Subject: Quadcopter for order-built survey and rescue work

Hello,

We are a small firm that builds unmanned aircraft to order, each for one customer: surveyors, inspection companies, fire services. No two want the same equipment. We need one modular quadcopter as the basis for all of them, about 40 a year.

It must lift up to 6 kg of payload, with a take-off mass of 13 kg at most. Ordinary work is 4 kg of payload, and that must leave at least 2.5 kg for flight packs. The main payload hangs underneath. It needs 300 mm of height above the ground, and in flight a camera there must see all round without landing gear in the picture. Smaller accessories go on the top and the front. All are changed without tools.

For transport no piece may be longer than 750 mm. A damaged rotor, with whatever carries it, must be replaceable in the field without tools, and a tired operator must not be able to fit it in the wrong place. It flies in rain, from -10 to 40 °C, and must survive touching down at 0.5 m/s fully loaded.

Power comes from six-cell lithium packs, 18 to 25.2 V. The electronics must stay alive while packs are changed. Our three antennas have SMA connectors.

We fit a bought rescue parachute: canopy 570 cm³ packed and 175 g, launcher 60 mm across and 14 mm high, opening pull 1.25 kN. When it fires, or when somebody makes the aircraft safe by hand, all rotors must stop, whatever the flight controller is doing.

We aim at a works cost of about €7,000 without packs and payload, and no more than €10,000 for tooling in all. Customers often ask for small changes, so please don't tie us to one frozen shape.

Regards

---

**What the brief asks of the structure**

- Hover at 13 kg: 13 × 9.81 / 4 = 32 N a rotor. I design each arm for 70 N, over twice that.
- Payload: 6 kg, so 60 N on the lower attachment. An opening parachute makes that 1,250 N × 6 / 13 = 577 N.
- Landing: 130 N a foot along the ground's normal, and 100 N sideways at one foot.
- Parachute: 1.25 kN, upward or rearward.

**Getting a metre-wide aircraft into 750 mm**

| Question | Option | At the brief's limits | Result |
|---|---|---|---|
| Propellers | 15 inch | ideal hover power 1.36 kW | 40 % more drain on small packs |
| | 21 inch | 0.97 kW | chosen |
| Arms | fixed | rotor centres 698 × 857 mm apart | too long |
| | folding | packs small, but a field swap needs a quick coupling as well | two joints where one serves |
| | plug-in | 675 mm with the blade turned along the arm | chosen |
| Landing gear | fixed legs | stand about 400 mm down, in the camera's view | fails |
| | powered, folding under the arms | lie above the lens | chosen |
| Arm structure | cranked carbon laminate | light, but needs moulds and hand lay-up | loses on cost |
| | cast crank and straight tube | one wax-pattern tool | chosen, heavier |

Each motor hangs under its tube, so its wake meets the 16 mm leg and not the 30 mm tube. The blades reach in to about 125 mm from the coupling face, so the arm cranks upward: the tube starts 53 mm above the coupling's middle. About 12 mm remain between resting blade and crank.

**An arm that a hand can change**

A 39 × 28 mm spigot enters the hub by 21 mm. Thrust tips the arm about the coupling's top edge: 70 N × 384 mm / 27.5 mm = 977 N, or about 490 N on each of two hooks. They are 7075, catch 4 mm hardened dowels, and have barbs undercut by 6°, so the load draws them shut. One button spreads both.

A rib in the socket and a slot in the spigot lie left or right by the rotor's sense, so a wrong arm stops about 7 mm short. An O-ring of 2.5 mm cord in a 2.0 mm space, squeezed by 20 %, keeps rain out. One plug inside the spigot carries power and signals.

Tube, 30 × 0.8 mm: 70 N × 198 mm / 522 mm³ = 27 N/mm² where it leaves the crank's plug.

**Rotor drive**

The motor is a direct-drive 300 rpm/V outrunner on two 6801 bearings. Its torque constant is 0.032 N m/A, so 60 A gives 1.9 N m; at 40 A I count on 1.2 N m, a little under the 1.3 that it works out to. I estimate 50 N of thrust at 40 A and 65 N at peak. In proportion, hover needs about 0.8 N m.

**Legs that leave the picture**

Each leg swings 70°. A nut on an M4 screw moves 19 mm and turns two slotted cranks: 27 turns, 8 s at 200 rpm.

- Moving: about 0.3 N m at the hinge, or up to 22 N in the screw. With greased thread and washer (friction 0.12) that takes about 0.016 N m: slightly over the 0.015 rated for part of an 8 s move, and well under the 0.06 peak.
- Holding: 130 N × 160 mm = 21 N m, or 800 N in the screw. Its lead angle of 3.6° is below the friction angle, so no brake is needed.
- Load path: collars, thrust plate and two hardened guide plates keep the 800 N in steel. Two 5 mm dowels pass the leg's load to the casting.
- Sideways: 100 N × 325 mm / 138 mm³ = 235 N/mm² in the 16 × 0.8 mm tube, hence 7075-T6.

The foot springs work from 20 to 128 N over 11 mm: 4 × 74 N × 0.011 m = 3.3 J.

**Three places for equipment**

Top, nose and belly have the same coupling. An accessory's three unequally spaced lugs drop into slots, a ring turns 60° over them, and a sprung pin locks it. A light accessory that draws up to 0.5 A so fits any of the three places; the lower one gives 2 A and carries the 60 N. Coupling and bottom plate must be worked out for the 577 N too, downward and forward at the payload's centre of mass, and strengthened where they fall short, or the payload may drop.

**Parachute load past the tail box**

The bridle holds a 4 mm tongue of 7075-T6, bolted to the metal bottom plate and, at its inner end, through it to the hub frame. The cord's loop pulls on the metal beyond the eye. At the tongue's neck: 1,250 N × 18 mm / 69 mm³ = 325 N/mm², under two thirds of yield. The tail box carries none of this, unless a nearly level pull draws the cord over the canister's rear rim; that is to be tested.

**Materials and processes for 40 a year**

| Pieces | Material | Process and what it asks |
|---|---|---|
| Hub frame, cover, socket blocks, root flanges, tail, motor mounts, leg brackets, foot fittings | PA12 | powder sintering; no tools, powder must get out; faces of the arm couplings milled |
| Top and bottom plates | 5052-H32, 2 mm | laser, bent |
| Shelves, tray, socket frames, vent panels | 5052-H32 | laser, flat |
| Arm cranks | A356 | investment casting, 1.6 mm walls; root face milled |
| Arm tubes; leg tubes | 6061-T6; 7075-T6 | sawn, notched for keys |
| Hooks, leg knuckles | 7075-T6 | milled |
| Bridle anchor | 7075-T6 | laser, eye countersunk |
| Couplings, rings, plungers | 6061-T6 | turned |
| Buttons | acetal | turned |
| Leg nuts, hinge pins | stainless 420 | turned, hardened |
| Guide plates, thrust plates, leg cranks | stainless 420 | laser, hardened |
| Gaskets; feet | foam; EPDM | laser; moulded |

Only the wax pattern and the rubber foot need moulds. A customer's change to a sintered or laser-cut piece costs a new file. The socket blocks are separate, so that the hub frame fits our powder bed.

**Power, stop and wiring**

One pack hangs in a dock on each side. Four arms draw 160 A, 240 A at peak. Each dock plug bears 170 A, and 250 A for 30 s, so either pack alone can feed everything while the other is changed.

Each throttle signal passes a gate on the power board. The latching arming button, a break in its leads or the parachute's trigger shuts all four gates. The button also switches the launcher's own cell.

Motors, speed controllers, propellers, connectors, radio, receiver, flight controller and parachute are bought. Arm leads run inside crank and tube, with slack to draw the speed controller out. Tail leads pass potted grommets. A fan stirs the closed hub's air, so the walls shed its heat.

**Assembly and service**

1. Set inserts in the frame; add floor sockets, fan, arm sockets and docks.
2. Add bottom plate, anchor and power board, then the tail; plug leads while the hub is open.
3. Add tray, gasket, cover and top plate. Canopy and lid go on last.
4. Build leg and flange, hang the leg in the crank on its dowels, and screw on the flange.
5. Add tube, speed controller and motor, and plug in the arm.

**Check against the brief**

- 6 kg payload, 13 kg take-off: to be tested. Estimated peak thrust is 260 N against 128 N of weight.
- 2.5 kg of packs with 4 kg payload: likely, but not shown. It allows 6.5 kg without packs. The budget is 5.2 kg; my estimate from the pieces is 5.9 kg, which would leave 3.1 kg. The strengthening still to come adds to that, so the mass must be summed anew and the first aircraft weighed. With 6 kg payload only 1.1 kg remains, so those flights are short.
- 300 mm under the aircraft: met, about 350 mm under the lower coupling, and 340 mm with the feet fully pressed in.
- Clear view: met in part. In hover the raised legs stay above a lens that is more than 3 mm below the coupling's face, so all sight lines that are level or point down are free; the upper part of a level picture can still show the legs. To be tested in fast flight, where the aircraft tilts and the front legs can dip into a level view. The camera must hang lower, as far as its picture angle asks, yet clear the ground within the 340 mm that pressed-in feet leave; whether a leg may show in fast flight is a question to the buyer.
- Accessories without tools: met.
- 750 mm: met, 675 mm for an arm and 433 mm for the hub.
- Field swap without tools, no wrong arm: met.
- Rain, -10 to 40 °C: to be tested. The hub is sealed, but the tail box only drains, and the arms' vent panels let water in to the legs' boards and motors, which must be coated or shielded. The parachute's cell charges only from 0 to 45 °C, so in frost it is charged indoors.
- 0.5 m/s landing: not met on two feet, else to be tested. It brings 1.6 J plus 1.4 J from the sinking weight, close to the springs' 3.3 J even with all feet down together. Two feet take only 1.6 J, so the springs must be stronger, and legs and arm latches worked out anew for the higher load. Even 130 N at a foot, 219 mm out from the coupling face, pulls a little harder on the latch than the 70 N of thrust.
- Live pack change, 18 to 25.2 V: not shown. Either dock alone bears the 240 A peak, but a full pack plugged in beside a drained one drives current into it. The packs' own protection must block that, which has to be worked out. With both packs off it is dead.
- SMA: met, three sockets 22 mm apart.
- Parachute: fits, with about 0.5 mm round the canopy's 570 cm³ and 4 mm round the launcher; its pull is to be tested. Not met for the payload, which may drop as the canopy opens until its hold is worked out for the 577 N.
- Rotor stop: met by the circuit; to be proved on each aircraft.
- €7,000 and €10,000: not costed, which must be done before release. Sintering, laser cutting and the cast crank serve both.

In fast flight the blades may bend through the gap under the crank, and the motor's bell may use up its 0.9 mm inside the mount, so both are measured first. Either could bring the aircraft down: the propeller must sit lower and the mount leave more room round and above the bell, by what is measured and a margin. That takes room above the raised leg.

Weak spots I accept: the arms sag through the latch's small play when the aircraft is carried by its hub. The legs may move only unloaded.

I don't accept the sintered foot fitting as it is. It is cheap to make, but the leg's weakest link: sideways, 100 N × 105 mm / 264 mm³ = 40 N/mm² in its plug, close to the 48 or so at which PA12 breaks. It needs a metal plug or a thicker one in a wider tube.

**Still to do**

The model below lacks these changes; all five hold up its release.

1. Secure the payload against the parachute's jerk.
2. Give blades and bell their room.
3. Strengthen the feet, and legs and latches where they fall short.
4. Lower the camera and ask the buyer.
5. Block the current between unequal packs, and keep rain off the legs' electrics.

design.py (build123d, millimetres) builds the pieces and their assembly, and ends with product, the parts list, where each made piece names the folder of its shop programs. Its other words: bodies: what moves as one, the first standing still; joins: how the copies of a body hold; joints: a tree, each at 0 in the pose drawn; stops: copies that meet at the end of a range; springs: their two ends; cables: drawn only; order: each copy with the way it comes from, and how far; show: about six seconds of the product at work; yearly: how many are made in a year; spec: the ratings, loads, sizes and flows of such a product; tools: tool points with their payload; balances: it walks, flies, swims or balances. Part 1 of 4:

FILE: design.py
"""Modular quadcopter: a sealed hub, four plug-in arms with inverted motors, four powered legs and a parachute."""
import functools
import math

from build123d import *


# ---- Hub. Its origin is its middle, level with the sockets; +x is the tail.
HUB_Z, BED_ANGLE = 50.3, 45
SOCKET_X, SOCKET_Y, ARM_ANGLE = 112.5, 125.5, 52
# Each arm: side in x, side in y, how far it is pulled out, sense of its rotor (+1 anticlockwise).
ARM_OUT = 84
ARMS = [(1, 1, 0, -1), (-1, 1, 0, 1), (-1, -1, ARM_OUT, -1), (1, -1, 69, 1)]
WALL = 3
BELLY_Z, FLOOR_Z, CHINE_Z, SKIRT_Z, RIM_Z, COVER_Z, ROOF_Z, DECK_Z = -26, -23.5, -20, -10, 21, 22, 31, 33.5
END_X, END_Y, NOSE_X, NOSE_Y, BROW_X, BROW_Z, CHIN_X, CHIN_Z = 96, 47, -120.8, 46, -110, 14, -109, -18
RIB_T, STRUT_X, STRUTS = 2.5, -63, ((2, 3, -24.5, -12), (4, 9, 12, 19.5))  # struts: half width at post and at wall, underside, top
RIM_W, RIM_LIP, GASKET_T, GASKET_GAP, GASKET_W, WINDOW_GASKET_W = 6.5, 1.2, 3, 2, 4.5, 3  # closed-cell foam, squeezed by a third
COVER_GAP = 0.8  # between the cover and each socket block
HOOD_Z, HOOD_Y, HOOD_RIBS = 43, 26, (-92, -87, -82)
PLATE_T, PLATE_R, APRON_X, APRON_Y, APRON_ANGLE, APRON_END_Z, CHIN_ANGLE, CHIN_LENGTH = 2, 2, -123, 50, 36, -18.5, 35, 14
KNEE_X, APRON_SCREW = CHIN_X - 1, (-116, 41.5)
POST, INNER_POST, SMALL_POST = (72, 72), (36, 36), (83, 52)
POST_D, SMALL_POST_D, POST_SEAL, SMALL_POST_SEAL, POST_CORD, POST_GLAND, FLOOR_POST = 14, 10, 7, 4, 1.5, 1.2, (18, 34)
CUP_D, CUP_H, CUP_SEAT, CUP_NOTCHES, CUP_NOTCH_W, CUP_NOTCH_R, CUP_NOTCH_Z = 18, 4.5, 2.5, 6, 2, 7.3, 1.5
COUPLING_D, COUPLING_BASE, COUPLING_H, COUPLING_RIM, COUPLING_BORE, COUPLING_FLOOR = 48, 5, 20, 17, 39, 9
COUPLING_THREAD, COUPLING_PITCH, COUPLING_RELIEF, COUPLING_STEM, COUPLING_SCREW = 45, 1.5, (43, 3), 18, (6, 13)
COUPLING_WINDOW = tuple(half + 3.8 for half in COUPLING_SCREW)
LOCK_D, LOCK_Z, LOCK_FLUTES, FLUTE_D, FLUTE_DEEP, FLUTE_Z = 52, 5.5, 36, 3, 0.6, 3.5
# A breech lock: an accessory's spigot (38.9) has three lugs, 5.9 wide and 3 h9 thick, out to 42.8, at unequal angles. They pass the gaps in the ring's lip
# and drop into slots in the body's rim; a sixth of a turn screws the lip down on the rim, over them. Both threads are timed to masters
LUG_ANGLES, LUG_W, LUG_T, LOCK_TURN, LIP_BORE, LIP_GAP, LOCK_RECESS = (0, 115, 245), 6, 3, 60, 39.4, (17.6, 10), 45.6
# A sprung pin in the body jumps into a notch of the shut ring; the ring turns back only while a finger pushes the pin in
BOLT_Z, BOLT_BORE, BOLT_FLOOR, BOLT_TRAVEL, BOLT_D, BOLT_STEM, BOLT_TIP, BOLT_HOLLOW, LOCK_NOTCH = 4.2, 6, 12, 2.3, 4.8, 2.2, 29, 3.6, (10, 1.25)
LOCK_SPRING = dict(wire=0.4, outer=3.3, active_coils=9, free_length=12.5, fitted_length=9.5)
CONTACT_PEG = (-15, 0, 3)  # clocks the contact block to the slots
AERIALS, AERIAL_SEAT_Z, AERIAL_D = ((-22, -82), (0, -79), (22, -82)), 29, 6.35  # SMA bulkhead, 1/4-36
SWITCH_AT, SWITCH_D, GUARD_X, GUARD_Y, GUARD_H = (81, -14), 12, (76, 93), 26, 3
SHELF_Z, SHELF_Y, SHELF_X, SHELF_SCREW, DOCK_SCREW = -18, (88.3, 115), (48, 36), (26, 103.5), (8, 105)
DOCK_W, DOCK_H, DOCK_Y, DOCK_POLE = 26, 12, (84, 113), (6.5, 8)  # poles: offset and diameter
# A flight pack slides onto its plug; its two sprung toes drop into the shelf's slots, and its top latch into a pocket behind the cover's edge
SHELF_SLOT, CATCH_W, CATCH_Y, CATCH_Z = ((15, 33), (109, 112)), 14, (88.5, 91.5), 24
PORTS, PORT_D = ((-21, 70), (21, 70), (0, -70)), 12  # USB, HDMI and vent in the floor
FAN_X, FAN_Z, FAN_W, FAN_H, FAN_PITCH = -72, -17.5, 40, 10, 32  # stirs the air of the closed hub
BOARD_T, BOARD_W, BOARD_L, BOARD_Z, BOARD_POST, STANDOFF_H = 2, 96, 112, -18, (42, 22), 20
DOCK_LAND, TERMINAL, DOCK_LUG, BOARD_HOLE = (10, 44), (13, 8), (12, 2, 7.5, 24), 10  # screw terminals, ring lugs, and the way for the lower coupling's lead
TERMINAL_PINS, TERMINAL_PITCH, TERMINAL_HOLE = 5, 2.54, 1.5  # pins a row
TRAY_T, TRAY_NOTCH, MODULE_Y, MODULE_SCREW, DAMPER, DAMPER_H = 1.5, (37, 12), 42, 20, (26, 14), 4
TRAY_Z = BOARD_Z + BOARD_T + STANDOFF_H

# ---- Tail: launcher box, parachute canister and satellite antenna.
BOX_END_X, BOX_Y, BOX_Z, BOX_WALL, BOX_EAR, EAR_T, GUSSET = 203, 36, (-46, -23, -8), 2.5, (41, (-13, 8)), 5, (118, 32.5)
BOX_POSTS, BOX_HOLE, CELL, CELL_X = ((118, 20), (118, -20), (191, 27), (191, -27)), (10, -14), (20, 31.5, 6), 109.5
BOX_DRAINS, DRAIN_D = ((103, 27), (184, 25)), 6  # rain that gets past the canister leaves at the floor's corners
BOX_NOTCH_Y = 24  # between the ears; the canister's flange reaches into it, and roofs the cell
CAN_TOP, CAN_TILT, CAN_R, CAN_TAIL, CAN_SEAM_Z, CAN_TAPER, CAN_TOE = (179, 0, 56), 25, 53, (54, 30), 15, 0.84, 108
CAN_WALL, CAN_LIP, CAN_PLAY, LAUNCHER, LAUNCHER_SCREW = 2, 7, 0.4, (50, 14, 60), 18
LAUNCHER_X, WELL = 153, (31, 31)  # the canopy reaches down through the canister's floor to the launcher: half length and half width
# The bridle is spliced through the eye of a tongue that is bolted to the bottom plate, so the canopy's 1.25 kN pass the tail box by
BRIDLE_D, ANCHOR_T, ANCHOR_EYE, ANCHOR_BOLT, ANCHOR_NOSE_X, ANCHOR_NECK = 3, 4, (106, 7, 8), (83, 13), 58, (94, 13)  # eye: place, bore, outer radius
CLINCH = (8.7, 2, 6.4, 0.9)  # M5: body and its height, shank and its length
GROMMET = dict(hole=10, panel=1.5, bore=7, outer=14, flange=2)
PUCK_X, PUCK_D, PUCK_TOP_D, PUCK_Z, PUCK_TONGUE, PUCK_SCREW = 254, 72, 56, (-1, 1.5, 7), 22, 29
TONGUE_WAYS = (-2.5, 2.5)  # for the leads of antenna and compass

# ---- Arm coupling. An arm's origin is the middle of its coupling face; +x runs outward.
FACE = (42, 20, 7, 27.5)  # half width, half height of the side, half width of the ridge, half height
FRAME_T, FLANGE_L = 2.7, 21  # the frame is faced from 3 mm sheet
BLOCK_DEPTH, BLOCK_BACK_Y = 33, 36
SPIGOT_W, SPIGOT_H, SPIGOT_L, SPIGOT_R = 39, 28, 21, (7, 10)
SPIGOT_PLAY, SOCKET_BAND_X = 0.15, -14  # spigot, groove and the socket down to here are milled to 0.05; behind, the socket is wider
SEAL_X, SEAL_CORD, SEAL_GROOVE = -11, 2.5, (3.3, 1.85)  # one greased O-ring, squeezed by 20 %; by 14 to 26 with the spigot against one side
GREASE_X, GREASE_GROOVE = -16, (2, 1)
KEY_X, KEY_Y, KEY_W, KEY_H = -14.3, 8, 5, 2.4  # a rib in the socket, left or right by the rotor's sense, stops a wrong arm 7 mm short
POINTER, POINTER_ARC = [(-5, 0), (-14, 4.5), (-14, -4.5)], (29.5, 31, 0.6)  # the arc: radii and depth
PLUG_W, PLUG_H, PLUG_POLE, PLUG_END, PLUG_FLANGE, PLUG_FLOOR, SHROUD_T = 25, 13, 6.5, -6, 5, -11, 1.2
FRAME_SCREW, BLOCK_SCREW, ROOT_SCREW = (34.5, 15.5), (22, 15), (22, 15)
WINDOW_Y, WINDOW_H = (26.5, 40), 17.5
KEEPER, PIN_D, PIN_L, PIN_PLUG = (-8.4, 29), 4, 36, (5, 4)  # keepers and hook pins are solid dowels, each shut in by a set screw from below
HOOK_T, HOOK_R, HOOK_H, HOOK_Y, HOOK_X = 2, 2.6, 14, (27, 35.4), (-16, 20)  # cheeks, inside corners, height, width, length
HOOK_NOTCH_Y, HOOK_WEB_Y, HOOK_JAW_X = 31.8, 33, 3  # floor of the keeper's notch, floor between the cheeks, end of the solid jaw
# The barb is undercut, so the arm's pull draws the hook shut. It needs 0.11 of play to pass the keeper; four milled sizes stray by 0.14 at worst
BARB_UNDERCUT, BARB_PLAY = 6, 0.25
PAD_D, PAD_T, PAD_SEAT_Z, PAD_SINK = 10, 3, -20.6, 2.2  # a foam pad under the spigot takes up that play the way thrust does; it is soft, so a hand latches and frees the arm
HOOK_PIVOT, HOOK_FINGER, FINGER_R, HOOK_SWING, HOOK_SPRING_X, HOOK_SEAT_Y = (11, 29), (15, 1.5), 1.4, 11.7, 17, 19
HOOK_SPRING = dict(wire=0.6, outer=5, active_coils=8, free_length=20.5, fitted_length=HOOK_WEB_Y - HOOK_SEAT_Y)
RING_X, RING_D, RING_BORE, RING_Z, RING_SPIGOT = 19, 36, 19.4, (22.5, 26.5, 28.7), 28
BUTTON_D, BUTTON_COLLAR, BUTTON_COLLAR_Z, BUTTON_TRAVEL, BUTTON_CONE = 19, 24, 15, 5, 10.8
RAIL_Y, RAIL_Z = (14, 17.5), (2, 4.5)  # two rails carry the leg board
LEG_BOARD, LEG_BOARD_AT, LEG_BOARD_HOLE = (20, 32, 1.6), (56, 0, 10), 12.8

# ---- Arm. Rows: x, underside, top, half width, roundness (0 the root's octagon, 1 round).
ARM_WALL, ROOT, ROOT_BOSS = 1.6, (39, 19, 9, 26.5), (4, 8)
NECK = [(60, -11, 28.5, 20.5, 0), (70, -5.5, 32, 19, 0.15), (82, 1, 38.5, 17.8, 0.3), (97, 10.5, 47, 17, 0.45), (117, 22.5, 57, 16.1, 0.65), (134, 32.5, 63.3, 15.4, 0.9)]
NECK_CORNERS = (-0.75, 0.55, 0.42)  # the side's lower and upper corner and the ridge, as parts of the half size
TUBE_D, TUBE_AT, DIHEDRAL, MOTOR_ALONG, MOTOR_ROLL = 30, (150, 0, 52), 8, 236.5, 3
TUBE_WALL, TUBE_START, TUBE_PLUG, GLUE_GAP = 0.8, 8, 30, 0.25
ESC_AT, ESC_L, ESC_TOP, ESC_SCREWS = 135, 46, -2, (-12, 12)  # the speed controller is screwed to the tube, which sheds its heat in the rotor's inflow
PANEL, PANEL_T, PANEL_SINK, PANEL_GRID, PANEL_HOLE, PANEL_EDGE = [(2, -13), (40.5, -4), (40.5, 16), (2, 14)], 1.5, 0.4, (10, 6), 1.8, 3
SILL = [(70, 1.2), (88, 6)]
VENT_WINDOW = (13.5, -1, 16, 13)  # a slot behind each panel: its middle, height and width

# ---- Motor mount, motor and propeller. Their origin is where the rotor's axis crosses the tube's.
MOUNT_R, MOUNT_IN_R, MOUNT_RIM_Z, MOUNT_TOP_Z, MOUNT_SEAT_Z, MOUNT_HUB_R, MOUNT_RIBS, MOUNT_SLOTS = 38, 36.5, (-0.5, 8), 16.7, 11.5, 20, 18, 12
SLEEVE_D, SLEEVE_X, TUBE_END_X, CLAMP_X, CLAMP_Z, CLAMP_Y = 35, -76, -42, (-68, -57), -17.5, 6.5
CLAMP_LOW, TOOTH_Z, TOOTH_L, MOUNT_SKIRT_X = -21.2, -23, 2.5, -17
NECK_POCKETS = [(-21.5, 0.7), (-33, 0.7), (-32, 7.5), (-21, 4.6)], [(-20.5, 6), (-31.5, 9), (-28, 15), (-18.5, 10)]  # the ribs run on into the sleeve
MOUNT_NECK = 31  # half the angle of the dome's solid part
# Two webs under the dome tie the motor's seat to that part, so that the two-bladed rotor doesn't whirl: half angle, outer radius, height there
MOUNT_WEBS = ((60, 37, 7), (120, 27, 9.8))
CLAMP_SLIT, CLAMP_NUT_Y, WIRE_WAY = 2, -5, (6, (4, 9.4))  # the way passes the motor's bullet plugs
NOTCH_W, NOTCH_L, KEY_PLAY = 5, 10, 0.1  # keys of crank and mount, in notches at both ends of the tube, set the rotor's lean
MOTOR_PCD, MOTOR_SCREW_Z, BELL_R, BELL_Z, SHAFT_D = 32, 14.5, 35.5, (-20, 2), 12
STATOR_R, STATOR_Z, STATOR_SLOTS, MAGNETS, BEARING_Z = 31, (-12.5, -2.5), 24, 28, (-13, 2)
PROP_HUB_D, PROP_Z, PROP_PCD, PROP_PILOT, PROP_PLATE_T = 28, (-33.5, -25), 20, 10, 2
# Blade rows: radius, leading edge (x, z), trailing edge (x, z), thickness.
BLADE = [(11, -8, -29, 8, -30, 7.5), (28, -7.5, -28.5, 11, -34, 6.5), (50, -7, -29, 22, -43.5, 5.5), (80, -7, -30, 33, -48, 4.6), (130, -7, -31.5, 31, -44, 3.8),
         (200, -6, -33.5, 22, -39.5, 2.8), (242, -5, -34.5, 12, -37.5, 1.9), (267, -4, -35, 3, -36, 1)]

# ---- Leg, in the arm's coordinates.
HINGE, HINGE_D, LEG_SWING = (59, -28), 5, 70
SCREW_Z, CRANK_LEAN, LEAD, TRUNNION_D, TRUNNION_Y, NUT_D, NUT_W = -15, 25, 0.7, 5, 9.6, 8, 10
CRANK_T, CRANK_R, CRANK_REACH, ELBOW, BUSH_D = 2, 5, 18.6, (73, -42), 7
ELBOW_D, COLLAR_X, KNUCKLE_R, KNUCKLE_HEEL, KNUCKLE_TOP = 4, -21.5, 6.2, (73.5, -50.3), (72, -32.3)  # the hinge's bushes and a pin in the elbow tie the cranks to the knuckle
KNUCKLE_W, BRACKET_Y, CHAMBER_Y, CHAMBER_X = 14.6, 11.5, 7.8, (45, 78)
TONGUE_X, TONGUE_Z, BRACKET_END, BRACKET_CHIN_Z = (14, 21.3), (-23.5, -11), 81, -28.5  # the tongue lies in the root flange
BRACKET = [(TONGUE_X[0], TONGUE_Z[0]), (TONGUE_X[0], TONGUE_Z[1]), (TONGUE_X[1], TONGUE_Z[1]), (TONGUE_X[1], -8), (45, -8), (45, -6), (56, -6), (62, -4), (BRACKET_END, 1), (BRACKET_END, BRACKET_CHIN_Z),
           (72, BRACKET_CHIN_Z), (65, -33), (59, -35.5), (52, -33), (43, -29), (36, -26), (TONGUE_X[1], -26), (TONGUE_X[1], TONGUE_Z[0])]
BRACKET_SCREWS, KEEL, KEEL_SCREW_Z = ((46.5, -24), (77, -24.5)), (73, 77.9, 4.6, -6), -3
BRACKET_BEVEL, BRACKET_HOLE = 2, (-18, 3)
# A steel plate in each cheek holds hinge pin, trunnion and thrust plate, so that the screw's 0.8 kN in a landing of 130 N a foot stay in steel
GUIDE_T = 2
GUIDE = [(28.5, -8), (28.5, -2.5), (31, -0.3), (47, 1.5), (53, 1.5), (62, -6), (77.5, -6), (77.5, -20.2), (72.5, -20.2), (72.5, -24.5), (64, -31.3), (59, -33.4), (54, -31.5), (50.5, -27), (50.5, -20.2),
         (39, -20.2), (36, -12), (31, -9.8)]
# Two dowels, put in with retaining compound behind the vent panels, hang both plates in cheeks of the arm; they take 100 N sideways at the foot
HANGERS, HANGER_D, HANGER_L, HANGER_SEAT, HANGER_BOSS, CHEEK_T = ((33, -5), (50, -3)), 5, 32, 5.03, 8.8, 2
# A magnet on the nut works a Hall switch at each end of its travel, so a leg knows where it is as soon as it is plugged in
NUT_MAGNET, NUT_MAGNET_SINK, LIMIT_X, LIMIT_W, LIMIT_T, LIMIT_Z, LIMIT_PEG = (4, 2), 1.1, (36.5, 77.6), 9, 1, -8, (43.6, 2)
LIMIT_SOCKET_X, LIMIT_BEYOND = 39.3, 2.2  # a switch lies so far past the nut's stop, and answers to the magnet's south pole just before it
THRUST_T, THRUST_H, THRUST_TAB, THRUST_BORE = 3, 10.2, 5, 4.3
THRUST_WASHER_T, THRUST_PLAY = 0.8, 0.1  # a washer and a collar on each side of the thrust plate; the front collar is set to this end play
GEAR_MOTOR_X, GEAR_MOTOR, LEAD_SCREW_L = 38.3, (24, 12, 10), 38.7  # N20; its screw is cut to length, and ends clear of the bracket's front wall
LEG_AT, LEG_D, LEG_WALL, LEG_L, LEG_MITRE, LEG_PLUG = (100, 0, -38.5), 16, 0.8, 260, 30, 40
LEG_NOTCH_W, LEG_NOTCH_L, LEG_KEY = 3, 6, (4, 3, 14)  # a pin that stands out under the knuckle keeps the foot in the leg's plane
KNUCKLE_BORE = (10, -8)  # diameter, and where it ends
FOOT_AT, FOOT_DROOP, BARREL_D, BARREL_L, PLUNGER_D, PLUNGER_X, FOOT_X, FOOT_D = (419, 0, 0), 7, 17.5, 56, 11, (-20, 38), (20, 45), (17, 22)
BARREL_COLLAR, BARREL_HEEL = (19.5, 7), 6
FOOT_TRAVEL, PLUNGER_NECK, FOOT_PIN, SPRING_POST_D = 11, (-16, 7), (-15, -4.8, 2), 6.4
FOOT_SPRING = dict(wire=1.6, outer=10.6, active_coils=8, free_length=32, fitted_length=30)  # 20 to 130 N

PRESS, PLAY = 0.03, 0.3  # PLAY: a side, round a sintered face
CLEAR = {2.2: 2.5, 2.9: 3.2, 3: 3.4, 4: 4.5, 5: 5.5}
PILOT = {2.2: 1.7, 2.9: 2.3}
X, Y, Z = Vector(1, 0, 0), Vector(0, 1, 0), Vector(0, 0, 1)
CUT = Mode.SUBTRACT
SIDE = Plane.XZ  # its normal is -y


def tan(degrees):
    return math.tan(math.radians(degrees))


def cos(degrees):
    return math.cos(math.radians(degrees))


def sin(degrees):
    return math.sin(math.radians(degrees))


NUT_X = HINGE[0] - (SCREW_Z - HINGE[1]) * tan(CRANK_LEAN)
NUT_TRAVEL = HINGE[0] + (SCREW_Z - HINGE[1]) * tan(LEG_SWING - CRANK_LEAN) - NUT_X
APRON_Z = DECK_Z + PLATE_T - (-END_X - APRON_X) * tan(APRON_ANGLE)
TUBE = Pos(TUBE_AT) * Rot(0, -DIHEDRAL, 0)
LEG = Pos(LEG_AT) * Rot(0, -DIHEDRAL, 0)
FOOT = Pos(FOOT_AT) * Rot(0, FOOT_DROOP, 0)
CAN = Plane(Pos(CAN_TOP) * Rot(0, CAN_TILT, 0))


# ---- Features that many pieces share
def outline(points, plane=Plane.XY, radius=0):
    with BuildSketch(plane) as sketch:
        Polygon(*points, align=None)
        if radius:
            fillet(sketch.vertices(), radius)
    return sketch.sketch


def rounded_outline(corners, plane=Plane.XY):
    """An outline through corners (x, y, radius)."""
    with BuildSketch(plane) as sketch:
        Polygon(*(corner[:2] for corner in corners), align=None)
        for x, y, radius in corners:
            if radius:
                fillet(sketch.vertices().sort_by_distance((x, y, 0))[0], radius)
    return sketch.sketch


def slab(points, plane, start, end, mode=Mode.ADD, radius=0):
    extrude(outline(points, plane.offset(start), radius), amount=end - start, dir=plane.z_dir, mode=mode)


def block(xs, ys, zs, mode=Mode.ADD):
    with Locations((sum(xs) / 2, sum(ys) / 2, sum(zs) / 2)):
        Box(*(abs(b - a) for a, b in (xs, ys, zs)), mode=mode)


def rods(starts, way, d, length, mode=Mode.ADD):
    """Bosses or holes of one size, each from its start along way."""
    with Locations(*(Plane(Vector(p), z_dir=way) for p in starts)):
        Cylinder(d / 2, length, align=(Align.CENTER, Align.CENTER, Align.MIN), mode=mode)


def turned(profile, mode=Mode.ADD, at=(0, 0)):
    revolve(outline(profile, Plane((*at, 0), x_dir=X, z_dir=-Y)), Axis((*at, 0), Z), mode=mode)


def insert_holes(starts, way, d, length, beyond=2):
    """Seats for heat-set inserts, with room for the screw's tip."""
    rods(starts, way, d + 1, length, CUT)
    rods(starts, way, d + 0.3, length + beyond, CUT)


def four(a, b):
    return [(a, b), (-a, b), (-a, -b), (a, -b)]


def both(half):
    """An outline that is symmetric about its first axis, from its upper half."""
    return [*half, *((a, -b) for a, b in reversed(half))]


def circle_of(count, d, start=0):
    return [(d / 2 * cos(start + 360 * k / count), d / 2 * sin(start + 360 * k / count)) for k in range(count)]


def octagon(half_w, side, ridge, half_h, less=0):
    return both([(half_w - less, side - less), (ridge, half_h - less), (-ridge, half_h - less), (less - half_w, side - less)])


def inset(points, by):
    """A clockwise outline moved inward."""
    moved = []
    for a, b, c in zip([points[-1], *points], points, [*points[1:], points[0]]):
        m, n = ((Vector(q[:2]) - Vector(p[:2])).normalized().cross(Z) for p, q in ((a, b), (b, c)))
        step = (m + n) * (by / (1 + m.dot(n)))
        moved.append((b[0] + step.X, b[1] + step.Y))
    return moved


def level(points, z):
    return [(p[0], p[1], z) for p in points]


def faceted(*rings):
    """A solid of flat facets through rings of corners; the first and the last ring are flat."""
    def face(corners):
        corners = [p for p, q in zip(corners, [*corners[1:], corners[0]]) if (p - q).length > 1e-6]
        return [Face(Wire.make_polygon(corners))] if len(corners) > 2 else []

    rings = [[Vector(p) for p in ring] for ring in rings]
    faces = face(rings[0]) + face(rings[-1])
    for low, high in zip(rings, rings[1:]):
        for a, b, c, d in zip(low, [*low[1:], low[0]], [*high[1:], high[0]], high):
            if abs((b - a).cross(c - a).dot(d - a)) < 1e-6:
                faces += face([a, b, c, d])
            else:
                faces += face([a, b, c]) + face([a, c, d]) if (a - c).length < (b - d).length else face([a, b, d]) + face([b, c, d])
    return Solid(Shell(faces)).fix()


# ---- Hub
def socket_place(sx, sy):
    return Location((sx * SOCKET_X, sy * SOCKET_Y, 0), (0, 0, math.degrees(math.atan2(sy * sin(ARM_ANGLE), sx * cos(ARM_ANGLE)))))


def spot(place, *point):
    return (place * Pos(*point)).position


def way(place, direction):
    return spot(place, direction) - place.position


def stub(across, z=0):
    """A point of the face that the rear right socket block stands on."""
    return tuple(spot(socket_place(1, 1), -BLOCK_DEPTH, across, z))


def around(quarter):
    """A clockwise ring of the hub from its rear right quarter."""
    half = [*((-p[0], *p[1:]) for p in reversed(quarter)), *quarter]
    return [*half, *((p[0], -p[1], *p[2:]) for p in reversed(half))]


FLANK, CHEEK = (57, 102), (100, 69)
STUB = [stub(y)[:2] for y in (BLOCK_BACK_Y, FACE[2], -FACE[2], -BLOCK_BACK_Y)]
RIM, SKIRT, WAIST = (around([side, FLANK, *STUB, CHEEK, (END_X, END_Y)]) for side in ((36, 95), (40, 99), (48, 88)))
BELLY = around([(44, 84), (60, 92), STUB[1], STUB[1], STUB[2], STUB[2], (92, 68), (92, 45)])
FLOOR = around([(43, 81.5), (60, 88), *[stub(y)[:2] for y in (5, 5, -5, -5)], (89.5, 68), (89.5, 44)])
DECK = around([(13, 46), (40, 78), (62, 95), (72, 92), (86, 86), (94, 82), (95, 66), (95, 46)])
SHOULDER = around([(33, 93, 27.5), (55, 99, 24), (*STUB[0], 22.8), (*STUB[1], 29), (*STUB[2], 29), (*STUB[3], 22.8), (99, 68, 27), (END_X, END_Y, 30)])


def rim_outline(by):
    """The joint between frame and cover, nose included, moved inward."""
    return inset([(BROW_X, NOSE_Y), (-END_X, NOSE_Y), *RIM[1:-1], (-END_X, -NOSE_Y), (BROW_X, -NOSE_Y)], by)


def side_vents():
    """Planes on the eight walls beside the sockets, x toward the socket, each with its outward sense."""
    for sx, sy in four(1, 1):
        for a, b in ((FLANK, STUB[0]), (CHEEK, STUB[3])):
            start, end = Vector(sx * a[0], sy * a[1]), Vector(sx * b[0], sy * b[1])
            along = (end - start).normalized()
            yield Plane(start, x_dir=along, z_dir=along.cross(Z)), sx * sy * (-1 if a == FLANK else 1)


def askew(part):
    """Frame and cover are drawn as they stand in the printer, across its narrow bed."""
    with BuildPart() as standing:
        add(part, rotation=(0, -BED_ANGLE, 0))
    return standing.part


ANCHOR_BOLTS = both([ANCHOR_BOLT])
SOCKET_WINDOW = (PLUG_W / 2 + PLAY, PLUG_H / 2 + PLAY)
SLOPE = Plane((-END_X, 0, DECK_Z + PLATE_T), x_dir=(cos(APRON_ANGLE), 0, sin(APRON_ANGLE)), z_dir=(-sin(APRON_ANGLE), 0, cos(APRON_ANGLE)))


def apron_screws(depth=0):
    return [SLOPE.from_local_coords(((APRON_SCREW[0] + END_X) / cos(APRON_ANGLE), sy * APRON_SCREW[1], -depth)) for sy in (1, -1)]


def dock_section(more=0.0):
    w, h = DOCK_W / 2 + more, DOCK_H + more
    return [(-w, 0), (w, 0), (w, h - 2), (w - 2, h), (2 - w, h), (-w, h - 2)]


def grommet_seats(depth=0):
    return [(END_X - GROMMET["flange"] - depth, sy * BOX_HOLE[0], BOX_HOLE[1]) for sy in (1, -1)]


def sealed_window(face, halves, gap=0.0):
    """A window in a thickened wall, with a recess for its gasket; what covers it stands a gap off the face."""
    a, b = (half + WINDOW_GASKET_W + PLAY for half in halves)
    slab(four(a + 2, b + 0.8), face, -4.5, -2.2)
    slab(four(a, b), face, gap - GASKET_GAP, 1, CUT, 2)
    slab(four(*halves), face, -9, 0, CUT)


def make_window_gasket(halves):
    with BuildPart() as gasket:
        slab(four(*(half + WINDOW_GASKET_W for half in halves)), Plane.XY, 0, GASKET_T, radius=2)
        slab(four(*halves), Plane.XY, 0, GASKET_T, CUT)
    return gasket.part


def make_hub_frame():
    with BuildPart() as frame:
        add(faceted(level(BELLY, BELLY_Z), level(WAIST, CHINE_Z), level(WAIST, SKIRT_Z - 2), level(SKIRT, SKIRT_Z), level(RIM, RIM_Z)))
        slab([(-88, RIM_Z), (BROW_X, RIM_Z), (NOSE_X, BROW_Z), (NOSE_X, CHIN_Z), (CHIN_X, BELLY_Z), (-88, BELLY_Z)], SIDE, -NOSE_Y, NOSE_Y)
        # The room inside, under a flange for the gasket
        floor = [(x * 0.96, y * 0.96) for x, y, *_ in FLOOR]
        add(faceted(level(floor, FLOOR_Z), level(inset(WAIST, WALL), CHINE_Z + 2), level(inset(WAIST, WALL), SKIRT_Z + 1), level(inset(SKIRT, WALL), SKIRT_Z + 2.5),
                    level(inset(RIM, WALL), RIM_Z - 6.5), level(inset(RIM, RIM_W), RIM_Z - 3.5)), mode=CUT)
        slab([(-80, RIM_Z - 3.6), (BROW_X, RIM_Z - 3.6), (NOSE_X + WALL, BROW_Z - 1), (NOSE_X + WALL, CHIN_Z + 1.5), (CHIN_X + 1, FLOOR_Z), (-80, FLOOR_Z)], SIDE, WALL - NOSE_Y, NOSE_Y - WALL, CUT)
        slab(rim_outline(RIM_W + 0.2), Plane.XY, RIM_Z - 4, RIM_Z, CUT)
        slab(rim_outline(RIM_LIP), Plane.XY, COVER_Z - GASKET_GAP, RIM_Z, CUT)
        # Posts for cover, plates and board
        rods(level(four(*POST), FLOOR_Z - 1), Z, POST_D, COVER_Z - FLOOR_Z + 1)
        rods(level(four(*SMALL_POST), FLOOR_Z - 1), Z, SMALL_POST_D, COVER_Z - FLOOR_Z + 1)
        rods(level(four(*BOARD_POST), FLOOR_Z - 1), Z, 9, BOARD_Z - FLOOR_Z + 1)
        insert_holes(level(four(*POST), COVER_Z), -Z, 5, 8, 4)
        insert_holes(level(four(*POST), BELLY_Z), Z, 5, 8)
        insert_holes(level(four(*SMALL_POST), COVER_Z), -Z, 3, 6, 3)
        insert_holes(level(four(*BOARD_POST), BOARD_Z), -Z, 3, 4)
        rods(level(four(*FLOOR_POST), BELLY_Z), Z, 9, 6.8)
        insert_holes(level(four(*FLOOR_POST), BELLY_Z), Z, 3, 4, 1.2)
        # Caps over the bridle anchor's nuts, and a ribbed post for its nose
        rods(level(ANCHOR_BOLTS, FLOOR_Z - 1), Z, CLINCH[0] + 4.5, 4)
        rods([(ANCHOR_NOSE_X, 0, FLOOR_Z - 1)], Z, 11, 9)
        block((ANCHOR_NOSE_X, END_X - 2), (-RIB_T / 2, RIB_T / 2), (FLOOR_Z, BOARD_Z + 1))
        block((ANCHOR_NOSE_X - RIB_T / 2, ANCHOR_NOSE_X + RIB_T / 2), (-FLOOR_POST[1], FLOOR_POST[1]), (FLOOR_Z - 1, BOARD_Z + 1))
        rods(level(ANCHOR_BOLTS, BELLY_Z), Z, CLINCH[0] + 1, CLINCH[1] + 1, CUT)
        insert_holes([(ANCHOR_NOSE_X, 0, BELLY_Z)], Z, 5, 8, 0.5)
        rods(apron_screws(PLATE_T), -SLOPE.z_dir, 8, 8)
        insert_holes(apron_screws(PLATE_T), -SLOPE.z_dir, 3, 4)
        # Seats of the socket blocks, with ribs to the floor and struts to the posts
        for sx, sy in four(1, 1):
            place = socket_place(sx, sy)
            screws = [spot(place, -BLOCK_DEPTH, y, z) for y, z in four(*BLOCK_SCREW)]
            rods([p - way(place, X) for p in screws], -way(place, X), 9.5, 8)
            for inner, outer, low, high in STRUTS:
                slab(both([(STRUT_X, inner), (-BLOCK_DEPTH - 1, outer)]), Plane(place), low, high)
            with Locations(place):
                for y in (BLOCK_SCREW[0] - 2, 2 - BLOCK_SCREW[0]):
                    block((-BLOCK_DEPTH - 9, -BLOCK_DEPTH - 1), (y - RIB_T / 2, y + RIB_T / 2), (CHINE_Z, BLOCK_SCREW[1]))
            insert_holes(screws, -way(place, X), 4, 6, 1.5)
            sealed_window(Plane(place * Plane.YZ.offset(-BLOCK_DEPTH).location), SOCKET_WINDOW)
        # Three-cornered recesses; their holes are blind
        for plane, out in side_vents():
            slab([(1.5, -6), (19, -6), (19, -18)], plane, -out, out, CUT)
            rods([plane.from_local_coords(p) for p in ((8, -8), (12, -8), (16, -8), (13, -11.3), (16.5, -11.6), (16.8, -14.8))], -plane.z_dir * out, 2, 1.8, CUT)
        for sy in (1, -1):
            lugs = [(sx * SHELF_SCREW[0], sy * SHELF_SCREW[1], SHELF_Z) for sx in (1, -1)]
            for x, y, z in lugs:
                slab([(sy * 85.5, z), (y + sy * 4.5, z), (y + sy * 4.5, z - 4), (sy * 85.5, z - 7.5), (sy * 83, z - 7)], Plane.YZ, x - 6, x + 6)
            insert_holes(lugs, -Z, 3, 4)
            slab([(x, SHELF_Z + PLATE_T + z) for x, z in dock_section(PLAY)], SIDE, -sy * 80, -sy * 102, CUT)
            slab([(-6, RIM_Z), (-4, RIM_Z - 3), (4, RIM_Z - 3), (6, RIM_Z)], SIDE, -sy * 94.6, -sy * 97, CUT)
            block((-6, 6), (sy * 96.6, sy * 99), (1.5, 3), CUT)
        # Tail box seat, grommet seats, coupling windows, floor sockets and fan posts
        ears = [(END_X, sy * BOX_EAR[0], z) for sy in (1, -1) for z in BOX_EAR[1]]
        rods([(x - 1, y, z) for x, y, z in ears], -X, 10, 9)
        for sy in (1, -1):
            slab([(END_X - 2, sy * 42), (END_X - 2, sy * 45), (SMALL_POST[0] + 1, sy * SMALL_POST[1]), (SMALL_POST[0], sy * (SMALL_POST[1] - 2.5))], Plane.XY, CHINE_Z, BOX_EAR[1][1] + 4)
        insert_holes(ears, -X, 4, 6)
        hole, panel, _, outer, flange = GROMMET.values()
        rods(grommet_seats(), -X, outer + 2, panel)
        rods(grommet_seats(), X, outer + 1, flange, CUT)
        rods(grommet_seats(), -X, hole, panel, CUT)
        rods(grommet_seats(panel), -X, outer + 1, 6, CUT)
        sealed_window(Plane((NOSE_X, 0, 0), x_dir=Z, z_dir=-X), COUPLING_WINDOW, NOSE_X - APRON_X - PLATE_T)
        sealed_window(Plane((0, 0, BELLY_Z), x_dir=X, z_dir=-Z), COUPLING_WINDOW)
        rods(level(PORTS, BELLY_Z), Z, PORT_D + 0.5, 3, CUT)
        rods(fan_screws(FAN_Z), -Z, 7, FAN_Z - FLOOR_Z + 1)
        rods(fan_screws(FAN_Z), -Z, PILOT[2.9], 7, CUT)
    return askew(frame.part)


def fan_screws(z):
    return [(FAN_X + x, y, z) for x, y in four(FAN_PITCH / 2, FAN_PITCH / 2)[::2]]


def make_cover_gasket():
    with BuildPart() as gasket:
        slab(rim_outline(RIM_LIP + PLAY), Plane.XY, 0, GASKET_T)
        slab(rim_outline(RIM_LIP + PLAY + GASKET_W), Plane.XY, 0, GASKET_T, CUT)
    return gasket.part


def make_hub_cover():
    with BuildPart() as cover:
        add(faceted(level(RIM, COVER_Z), SHOULDER, level(DECK, DECK_Z)))
        slab([(-90, COVER_Z), (BROW_X, COVER_Z), (-END_X + 0.5, DECK_Z - 0.6), (-90, DECK_Z - 0.6)], SIDE, -NOSE_Y, NOSE_Y)
        with Locations(*(socket_place(sx, sy) for sx, sy in four(1, 1))):
            block((-BLOCK_DEPTH - COVER_GAP, -BLOCK_DEPTH + 5), (-BLOCK_BACK_Y - 5, BLOCK_BACK_Y + 5), (COVER_Z, DECK_Z), CUT)
        # The hood, which stands up through the top plate
        add(faceted(level(both([(-109, 31), (-95, 39), (-80, 39), (-59, 21)]), COVER_Z + 2), level(both([(-101.5, 33), (-95, 39), (-80, 39), (-59, 21)]), DECK_Z + 1.5),
                    level(both([(-96, HOOD_Y), (-94, HOOD_Y), (-77, HOOD_Y), (-76, HOOD_Y - 1)]), HOOD_Z)))
        with Locations(*((x, 0, HOOD_Z) for x in HOOD_RIBS)):
            Box(2, 2 * HOOD_Y - 6, 1.6, mode=CUT)
        # Hollow underside
        roof = around([(12, 43), (39, 74), (61, 91), (71, 88), (84, 83), (90, 79), (91, 66), (91, 45)])
        add(faceted(level(inset(RIM, RIM_W), COVER_Z), [(x, y, max(p[2] - 4, COVER_Z + 0.5)) for (x, y), p in zip(inset(RIM, RIM_W), SHOULDER)], level(roof, ROOF_Z)), mode=CUT)
        add(faceted(level(both([(-102, 28), (-80, 34), (-64, 18)]), COVER_Z - 1), level(both([(-98.5, 28), (-80, 34), (-64, 18)]), DECK_Z), level(both([(-93.5, 23), (-79, 23), (-78, 22)]), HOOD_Z - 3.3)), mode=CUT)
        rods(level(four(*POST), COVER_Z), Z, POST_D, ROOF_Z - COVER_Z + 1)
        rods(level(four(*SMALL_POST), COVER_Z), Z, SMALL_POST_D, ROOF_Z - COVER_Z + 1)
        rods(level(four(*INNER_POST), COVER_Z + 1), Z, 11.5, ROOF_Z - COVER_Z)
        rods(level(four(*POST), COVER_Z), Z, CLEAR[5], 15, CUT)
        rods(level(four(*SMALL_POST), COVER_Z), Z, CLEAR[3], 15, CUT)
        insert_holes(level(four(*INNER_POST), DECK_Z), -Z, 5, 8, 1)
        for post, seal in ((POST, POST_SEAL), (SMALL_POST, SMALL_POST_SEAL)):
            rods(level(four(*post), COVER_Z), Z, seal + 2 * POST_CORD + PLAY, POST_GLAND, CUT)
        sealed_window(Plane.XY.offset(DECK_Z), COUPLING_WINDOW)
        for sy in (1, -1):
            block((-CATCH_W / 2 - 2, CATCH_W / 2 + 2), (sy * (CATCH_Y[0] - 2), sy * CATCH_Y[1]), (COVER_Z, CATCH_Z + 2))
            block((-CATCH_W / 2, CATCH_W / 2), [sy * y for y in CATCH_Y], (CATCH_Z, DECK_Z), CUT)
        # Flat seats of the aerial sockets, and the arming button's guard and hole
        rods(level(AERIALS, AERIAL_SEAT_Z - 4), Z, 13, 4)
        rods(level(AERIALS, AERIAL_SEAT_Z), Z, 12, 4, CUT)
        rods(level(AERIALS, COVER_Z), Z, 10.5, AERIAL_SEAT_Z - 4 - COVER_Z, CUT)
        rods(level(AERIALS, COVER_Z), Z, AERIAL_D + 0.5, 10, CUT)
        block(GUARD_X, (-GUARD_Y, GUARD_Y), (DECK_Z - 1, DECK_Z + GUARD_H))
        rods([(*SWITCH_AT, DECK_Z)], Z, SWITCH_D + 4, GUARD_H, CUT)
        block((GUARD_X[0] + 2, GUARD_X[1] - 2), (0, GUARD_Y - 2), (DECK_Z + 1, DECK_Z + GUARD_H), CUT)
        rods([(*SWITCH_AT, COVER_Z)], Z, SWITCH_D + 0.5, 15, CUT)
    return askew(cover.part)


def bend_allowance(angle):
    return math.radians(angle) * (PLATE_R + 0.38 * PLATE_T)


def setback(angle):
    return (PLATE_R + PLATE_T) * tan(angle / 2)


def bent_strip(corners, thickness, radius, plane=SIDE):
    """The section of a sheet whose outside runs through corners and turns left at each."""
    path = [Vector(p) for p in corners]
    normals = [Z.cross((b - a).normalized()) for a, b in zip(path, path[1:])]
    inner = [p + (m + n) * (thickness / (1 + m.dot(n))) for p, m, n in zip(path, [normals[0], *normals], [*normals, normals[-1]])]
    with BuildSketch(plane) as strip:
        Polygon(*[(p.X, p.Y) for p in (*path, *reversed(inner))], align=None)
        for points, r in ((inner[1:-1], radius), (path[1:-1], radius + thickness)):
            fillet([v for v in strip.vertices() if any((Vector(v) - p).length < 1e-4 for p in points)], r)
    return strip.sketch


# Half outlines of the two grey plates in plan, from the tail to the nose, and of the window round the hood.
PLATE_WING = [(95, 68), (92, 82), (62, 93), (38, 76), (12, 44), (-12, 44), (-38, 76), (-62, 93), (-92, 82), (-92, 60)]
TOP_PLATE = [(72, 34), (88, 46), *PLATE_WING, (-100, 57), (-118, APRON_Y)]
TOP_WINDOW = [(-57, 23), (-79, 42), (-100, 42), (-114, 35), (-116, 24), (-111, 10)]
BOTTOM_PLATE = [(92, 22), (90, 26), (90, 78), (68, 88), (44, 72), (26, 52), (-26, 52), (-44, 72), (-68, 88), (-90, 78), (-90, 60), (-103, APRON_Y)]
BOTTOM_WINDOWS = [both([(-36, 22), (-58, 38), (FAN_X - 24, 38)]), *([(x, sy * y) for x, y in ((36, 9), (36, 22), (58, 38), (72, 38), (72, 9))] for sy in (1, -1))]
COUPLING_HOLES = [(0, 0, COUPLING_STEM), *((a, b, CLEAR[3]) for a, b in four(*COUPLING_SCREW))]
TOP_HOLES = [*((x, y, CLEAR[5]) for x, y in four(*POST) + four(*INNER_POST)), *((x, y, CLEAR[3]) for x, y in four(*SMALL_POST)), *COUPLING_HOLES]
BOTTOM_HOLES = [*((x, y, CLEAR[5]) for x, y in four(*POST)), *((x, y, CLEAR[3]) for x, y in four(*FLOOR_POST)), *COUPLING_HOLES,
                *((x, y, CLINCH[2]) for x, y in ANCHOR_BOLTS), (ANCHOR_NOSE_X, 0, CLEAR[5])]


def make_top_plate():
    top = DECK_Z + PLATE_T
    with BuildPart() as plate:
        extrude(bent_strip([(END_X, top), (-END_X, top), (APRON_X, APRON_Z), (APRON_X, APRON_END_Z)], PLATE_T, PLATE_R), amount=100, both=True)
        slab(both([*TOP_PLATE, (APRON_X - 1, APRON_Y)]), Plane.XY, APRON_END_Z - 1, top + 1, Mode.INTERSECT)
        # The window is cut square to the sheet, in the deck and in the sloping apron
        slab(both(TOP_WINDOW[:3]), Plane.XY, DECK_Z - 6, top + 1, CUT)
        slab(both([((x + END_X) / cos(APRON_ANGLE), y) for x, y in [(-END_X, TOP_WINDOW[2][1]), *TOP_WINDOW[2:]]]), SLOPE, -PLATE_T - 1, 1, CUT)
        for x, y, d in TOP_HOLES:
            rods([(x, y, DECK_Z)], Z, d, PLATE_T, CUT)
        for z, y, d in COUPLING_HOLES:
            rods([(APRON_X, y, z)], X, d, PLATE_T, CUT)
        rods(apron_screws(), -SLOPE.z_dir, CLEAR[3], PLATE_T, CUT)
    return plate.part

def make_bottom_plate():
    under = BELLY_Z - PLATE_T
    with BuildPart() as plate:
        extrude(bent_strip([(KNEE_X - CHIN_LENGTH * cos(CHIN_ANGLE), under + CHIN_LENGTH * sin(CHIN_ANGLE)), (KNEE_X, under), (END_X, under)], PLATE_T, PLATE_R), amount=100, both=True)
        slab(both([*BOTTOM_PLATE, (APRON_X, APRON_Y)]), Plane.XY, under - 1, 0, Mode.INTERSECT)
        for window in BOTTOM_WINDOWS:
            slab(window, Plane.XY, under, BELLY_Z, CUT)
        for x, y, d in BOTTOM_HOLES:
            rods([(x, y, under)], Z, d, PLATE_T, CUT)
    return plate.part


CUP = [(CLEAR[5] / 2, 0), (CUP_D / 2, 0), (CUP_D / 2, 1), (6, CUP_H), (5, CUP_H), (5, CUP_SEAT), (CLEAR[5] / 2, CUP_SEAT)]


def make_cup_washer():
    with BuildPart() as washer:
        turned(CUP)
        with BuildSketch(Plane.XY.offset(CUP_NOTCH_Z)):
            with PolarLocations(CUP_D / 2, CUP_NOTCHES):
                SlotCenterToCenter(CUP_D - 2 * CUP_NOTCH_R, CUP_NOTCH_W)
        extrude(amount=CUP_H, mode=CUT)
    return washer.part


def make_coupling_body():
    neck, relief = COUPLING_RELIEF[0] / 2, COUPLING_BASE + COUPLING_RELIEF[1]
    thread, bore = COUPLING_THREAD / 2, COUPLING_BORE / 2
    with BuildPart() as body:
        turned([(COUPLING_STEM / 2, 0), (COUPLING_D / 2, 0), (COUPLING_D / 2, COUPLING_BASE), (neck, COUPLING_BASE), (neck, relief), (thread, relief), (thread, COUPLING_RIM - 1),
                (thread - 1, COUPLING_RIM), (bore + 0.5, COUPLING_RIM), (bore, COUPLING_RIM - 0.5), (bore, COUPLING_FLOOR), (COUPLING_STEM / 2, COUPLING_FLOOR)])
        rods(level(four(*COUPLING_SCREW), 0), Z, 3, COUPLING_FLOOR, CUT)
        rods([(*CONTACT_PEG[:2], 0)], Z, CONTACT_PEG[2], COUPLING_FLOOR, CUT)
        with Locations(*(Rot(0, 0, turn) for turn in LUG_ANGLES)):
            block((0, COUPLING_D), (-LUG_W / 2, LUG_W / 2), (COUPLING_RIM - LUG_T, COUPLING_RIM), CUT)
        rods([(0, BOLT_FLOOR, BOLT_Z)], Y, BOLT_BORE, COUPLING_D / 2, CUT)
    return body.part


LOCK_H, LIP_Z = COUPLING_H - LOCK_Z, COUPLING_RIM - LOCK_Z
LOCK_THREAD_Z = (COUPLING_RELIEF[1], LIP_Z - COUPLING_RELIEF[1])
LIP_GAPS = [(LIP_GAP[0] * cos(turn - LOCK_TURN), LIP_GAP[0] * sin(turn - LOCK_TURN)) for turn in LUG_ANGLES]


def make_coupling_ring():
    recess, thread, lip, (low, high) = LOCK_RECESS / 2, COUPLING_THREAD / 2, LIP_BORE / 2, LOCK_THREAD_Z
    with BuildPart() as ring:
        turned([(recess + 0.2, 0), (LOCK_D / 2, 0), (LOCK_D / 2, LOCK_H - 1.5), (LOCK_D / 2 - 1.5, LOCK_H), (lip + 0.5, LOCK_H), (lip, LOCK_H - 0.5), (lip, LIP_Z),
                (recess, LIP_Z), (recess, high), (thread, high), (thread, low), (recess, low), (recess, 0.2)])
        rods(level(circle_of(LOCK_FLUTES, LOCK_D + FLUTE_D - 2 * FLUTE_DEEP), FLUTE_Z), Z, FLUTE_D, LOCK_H, CUT)
        rods(level(LIP_GAPS, LIP_Z), Z, LIP_GAP[1], LOCK_H, CUT)
        block((-LOCK_NOTCH[0] / 2, LOCK_NOTCH[0] / 2), (0, LOCK_D), (0, LOCK_NOTCH[1]), CUT)
    return ring.part


# The lock pin from its tip: stem for the finger, bolt for the notch, and a body whose shoulder stops inside the ring. Lengths are radii of the coupling.
BOLT_SHOULDER, BOLT_HEEL = LOCK_RECESS / 2 - 0.06, BOLT_FLOOR + BOLT_TRAVEL
LOCK_PIN = [(BOLT_STEM / 2 - 0.3, BOLT_TIP), (BOLT_STEM / 2, BOLT_TIP - 0.3), (BOLT_STEM / 2, BOLT_SHOULDER + 1.9), (BOLT_D / 2, BOLT_SHOULDER + 1.9), (BOLT_D / 2, BOLT_SHOULDER),
            (BOLT_BORE / 2 - 0.05, BOLT_SHOULDER), (BOLT_BORE / 2 - 0.05, BOLT_HEEL + 0.3), (BOLT_BORE / 2 - 0.35, BOLT_HEEL)]


def make_lock_pin():
    with BuildPart() as pin:
        turned([(0, BOLT_TIP), *LOCK_PIN, (0, BOLT_HEEL)])
        rods([(0, 0, BOLT_FLOOR)], Z, BOLT_HOLLOW, LOCK_SPRING["fitted_length"], CUT)
    return pin.part


def make_contact_block():
    with BuildPart() as part:
        rods([(0, 0, COUPLING_FLOOR)], Z, COUPLING_BORE - 1.4, 3)
        rods([(0, 0, -3)], Z, COUPLING_STEM - 0.3, COUPLING_FLOOR + 3)
        rods([(*CONTACT_PEG[:2], COUPLING_FLOOR)], -Z, CONTACT_PEG[2] - 0.1, 4)
        rods([(sx * 12, 0, COUPLING_FLOOR + 1) for sx in (1, -1)], Z, 4, 2, CUT)
        rods([(0, 14.5, COUPLING_FLOOR + 1)], Z, 3, 2, CUT)
        block((-2.2, 2.2), (-4.5, 4.5), (-3, 2), CUT)  # the socket for its lead
    return part.part


def make_contact_pins():
    with BuildPart() as pins:
        block((-5.5, 5.5), (-10, 10), (COUPLING_FLOOR + 3, COUPLING_FLOOR + 3.5))
        with Locations((0, 0, COUPLING_FLOOR + 5)):
            with GridLocations(3.6, 4.8, 3, 4):
                Cylinder(0.9, 3)
    return pins.part


def spigot_outline(x, more=0.0):
    """The spigot's section; its lower corners are rounder, so that an arm goes in one way up."""
    with BuildSketch(Plane.YZ.offset(x)) as sketch:
        Rectangle(SPIGOT_W + 2 * more, SPIGOT_H + 2 * more)
        fillet(sketch.vertices().group_by(Axis.Y)[-1], SPIGOT_R[0] + more)
        fillet(sketch.vertices().group_by(Axis.Y)[0], SPIGOT_R[1] + more)
    return sketch.sketch


FRAME_BORE = 1
POCKET = [(-16.5, 17), (16.5, 17), (16.5, 22.6), (6, 24.8), (-6, 24.8), (-16.5, 22.6)]  # lightens the block


def face_underside(y):
    half_w, side, ridge, half_h = FACE
    return (half_h - side) * (y - ridge) / (half_w - ridge) - half_h


def make_socket_frame():
    with BuildPart() as frame:
        slab(octagon(*FACE), Plane.YZ, -FRAME_T, 0)
        extrude(spigot_outline(0, FRAME_BORE), amount=-FRAME_T, mode=CUT)
        for sy in (1, -1):
            block((-FRAME_T, 0), [sy * y for y in WINDOW_Y], (-WINDOW_H / 2, WINDOW_H / 2), CUT)
            rods([(0, sy * FRAME_SCREW[0], FRAME_SCREW[1])], -X, CLEAR[3], FRAME_T, CUT)
    return frame.part


def pin_bores(x, y):
    """Blind seats for a pair of dowels, entered from below through the inserts for their set screws."""
    starts = [(x, sy * y, PIN_L / 2) for sy in (1, -1)]
    rods(starts, -Z, PIN_D, 2 * PIN_L, CUT)
    rods(level(starts, -PIN_L / 2), -Z, PIN_PLUG[0] + 1, PIN_L, CUT)


@functools.cache
def make_socket_block():
    """For an arm whose rotor turns anticlockwise."""
    back = [(BLOCK_BACK_Y, 22.8), (FACE[2], 29), (-FACE[2], 29), (-BLOCK_BACK_Y, 22.8), (-BLOCK_BACK_Y, CHINE_Z), (-FACE[2], BELLY_Z), (FACE[2], BELLY_Z), (BLOCK_BACK_Y, CHINE_Z)]
    with BuildPart() as part:
        add(faceted(*([(x, y, z) for y, z in ring] for x, ring in ((-FRAME_T, octagon(*FACE)), (-23, octagon(*FACE)), (-BLOCK_DEPTH, back)))))
        extrude(spigot_outline(0, SPIGOT_PLAY), amount=-SPIGOT_L, mode=CUT)
        extrude(spigot_outline(SOCKET_BAND_X, SPIGOT_PLAY + PLAY), amount=-SOCKET_BAND_X - SPIGOT_L - 0.5, mode=CUT)
        loft([spigot_outline(-FRAME_T, FRAME_BORE), spigot_outline(-FRAME_T - 2.5, SPIGOT_PLAY - 0.05)], mode=CUT)
        block((-SPIGOT_L - 0.5, KEY_X), (KEY_Y - KEY_W / 2, KEY_Y + KEY_W / 2), (SPIGOT_H / 2 - KEY_H, SPIGOT_H / 2 + 1))
        # The pointer stands in an arc that follows the arm's ring
        with BuildSketch(Plane.XY.offset(FACE[3] - 3)) as arc:
            with Locations((RING_X, 0)):
                Circle(POINTER_ARC[1])
                Circle(POINTER_ARC[0], mode=CUT)
        skin = faceted(*([(x, y, z - POINTER_ARC[2]) for y, z in octagon(*FACE)] for x in (0, -BLOCK_DEPTH)))
        add(extrude(arc.sketch, amount=4, mode=Mode.PRIVATE) - skin, mode=CUT)
        slab(POINTER, Plane.XY, FACE[3] - 1.5, FACE[3] + 1)
        # The connector floats between block and hub
        block((-BLOCK_DEPTH, -SPIGOT_L), (-PLUG_W / 2 - 0.3, PLUG_W / 2 + 0.3), (-PLUG_H / 2 - 0.3, PLUG_H / 2 + 0.3), CUT)
        slab(four(PLUG_W / 2 + PLUG_FLANGE + PLAY, PLUG_H / 2 + PLUG_FLANGE + PLAY), Plane.YZ, -BLOCK_DEPTH, 2.2 - BLOCK_DEPTH, CUT)
        for sy in (1, -1):
            slab([(0, sy * WINDOW_Y[0]), (0, sy * WINDOW_Y[1]), (-21, sy * WINDOW_Y[1]), (3 - BLOCK_DEPTH, sy * 34), (3 - BLOCK_DEPTH, sy * WINDOW_Y[0])], Plane.XY, -HOOK_H / 2 - 0.5, HOOK_H / 2 + 0.5, CUT)
            slab(both([(-FRAME_T, WINDOW_H / 2 + 0.2), (-FRAME_T - 3.5, HOOK_H / 2 + 0.4)]), SIDE, -sy * WINDOW_Y[0], -sy * WINDOW_Y[1], CUT)  # the hook's lead-in
        pin_bores(*KEEPER)
        for sz in (1, -1):
            slab([(y, sz * z) for y, z in POCKET], Plane.YZ, -BLOCK_DEPTH + 3, -FRAME_T, CUT)
            block((-BLOCK_DEPTH + 3, -FRAME_T), (sz * 22, sz * 24.7), (-8, 8), CUT)
        insert_holes([(-FRAME_T, sy * FRAME_SCREW[0], FRAME_SCREW[1]) for sy in (1, -1)], -X, 3, 4)
        screws = [(0, y, z) for y, z in four(*BLOCK_SCREW)]
        rods(screws, -X, CLEAR[4], BLOCK_DEPTH, CUT)
        rods(screws, -X, 7.4, BLOCK_DEPTH - 6, CUT)
    return part.part


def make_socket_block_cw():
    with BuildPart() as part:
        add(mirror(make_socket_block(), Plane.XZ, mode=Mode.PRIVATE))
    return part.part


POWER_POLES, SIGNAL_POLES = [(PLUG_FLOOR, sy * PLUG_POLE, 0) for sy in (1, -1)], [(PLUG_FLOOR, y, z) for y in (-1.3, 1.3) for z in (-3, 0, 3)]


def make_arm_socket():
    """The live half: its sleeves lie deep in an insulating nose."""
    with BuildPart() as part:
        block((-BLOCK_DEPTH - 6, -SPIGOT_L - 0.3), (-PLUG_W / 2, PLUG_W / 2), (-PLUG_H / 2, PLUG_H / 2))
        slab(four(PLUG_W / 2 + PLUG_FLANGE, PLUG_H / 2 + PLUG_FLANGE), Plane.YZ, -BLOCK_DEPTH, 2 - BLOCK_DEPTH)
        slab(four(PLUG_W / 2 - SHROUD_T - 0.2, PLUG_H / 2 - SHROUD_T - 0.2), Plane.YZ, -SPIGOT_L - 1, PLUG_FLOOR - 0.5)
        chamfer(part.faces().sort_by(Axis.X)[-1].edges(), 1)
        rods(POWER_POLES, -X, 4.05, 10, CUT)
        rods(SIGNAL_POLES, -X, 1.1, 7, CUT)
    return part.part


def make_arm_plug():
    with BuildPart() as part:
        block((-SPIGOT_L, PLUG_END), (-PLUG_W / 2, PLUG_W / 2), (-PLUG_H / 2, PLUG_H / 2))
        slab(four(PLUG_W / 2 - SHROUD_T, PLUG_H / 2 - SHROUD_T), Plane.YZ, -SPIGOT_L, PLUG_FLOOR, CUT)
        rods(POWER_POLES, -X, 4, 8.5)
        rods(SIGNAL_POLES, -X, 1, 6)
    return part.part


SHELF = [(-SHELF_X[0], SHELF_Y[0]), (SHELF_X[0], SHELF_Y[0]), (SHELF_X[0], 96), (SHELF_X[1], SHELF_Y[1]), (-SHELF_X[1], SHELF_Y[1]), (-SHELF_X[0], 96)]
SHELF_HOLES = [(sx * x, y) for x, y in (SHELF_SCREW, DOCK_SCREW) for sx in (1, -1)]


def make_dock_shelf():
    with BuildPart() as shelf:
        slab(SHELF, Plane.XY, 0, PLATE_T)
        rods(level(SHELF_HOLES, 0), Z, CLEAR[3], PLATE_T, CUT)
        for sx in (1, -1):
            block([sx * x for x in SHELF_SLOT[0]], SHELF_SLOT[1], (0, PLATE_T), CUT)
    return shelf.part


def make_dock_plug():
    with BuildPart() as plug:
        slab(dock_section(), SIDE, -DOCK_Y[0], -DOCK_Y[1])
        rods([(sx * DOCK_POLE[0], DOCK_Y[1], DOCK_H / 2) for sx in (1, -1)], -Y, DOCK_POLE[1], 5, CUT)
        rods([(0, DOCK_Y[1], DOCK_H / 2)], -Y, 3, 1, CUT)
        rods(level(SHELF_HOLES[2:], 0), Z, 3, 6, CUT)
    return plug.part


def make_dock_terminal():
    side, height = TERMINAL
    with BuildPart() as terminal:
        slab(four(side / 2, side / 2), Plane.XY, 0, height)
        rods([(0, 0, 1)], Z, 6, height, CUT)
        with Locations((0, 0, -BOARD_T / 2)):
            with GridLocations(TERMINAL_PITCH, TERMINAL_PITCH, TERMINAL_PINS, TERMINAL_PINS):
                Box(1.1, 1.1, BOARD_T)
    return terminal.part
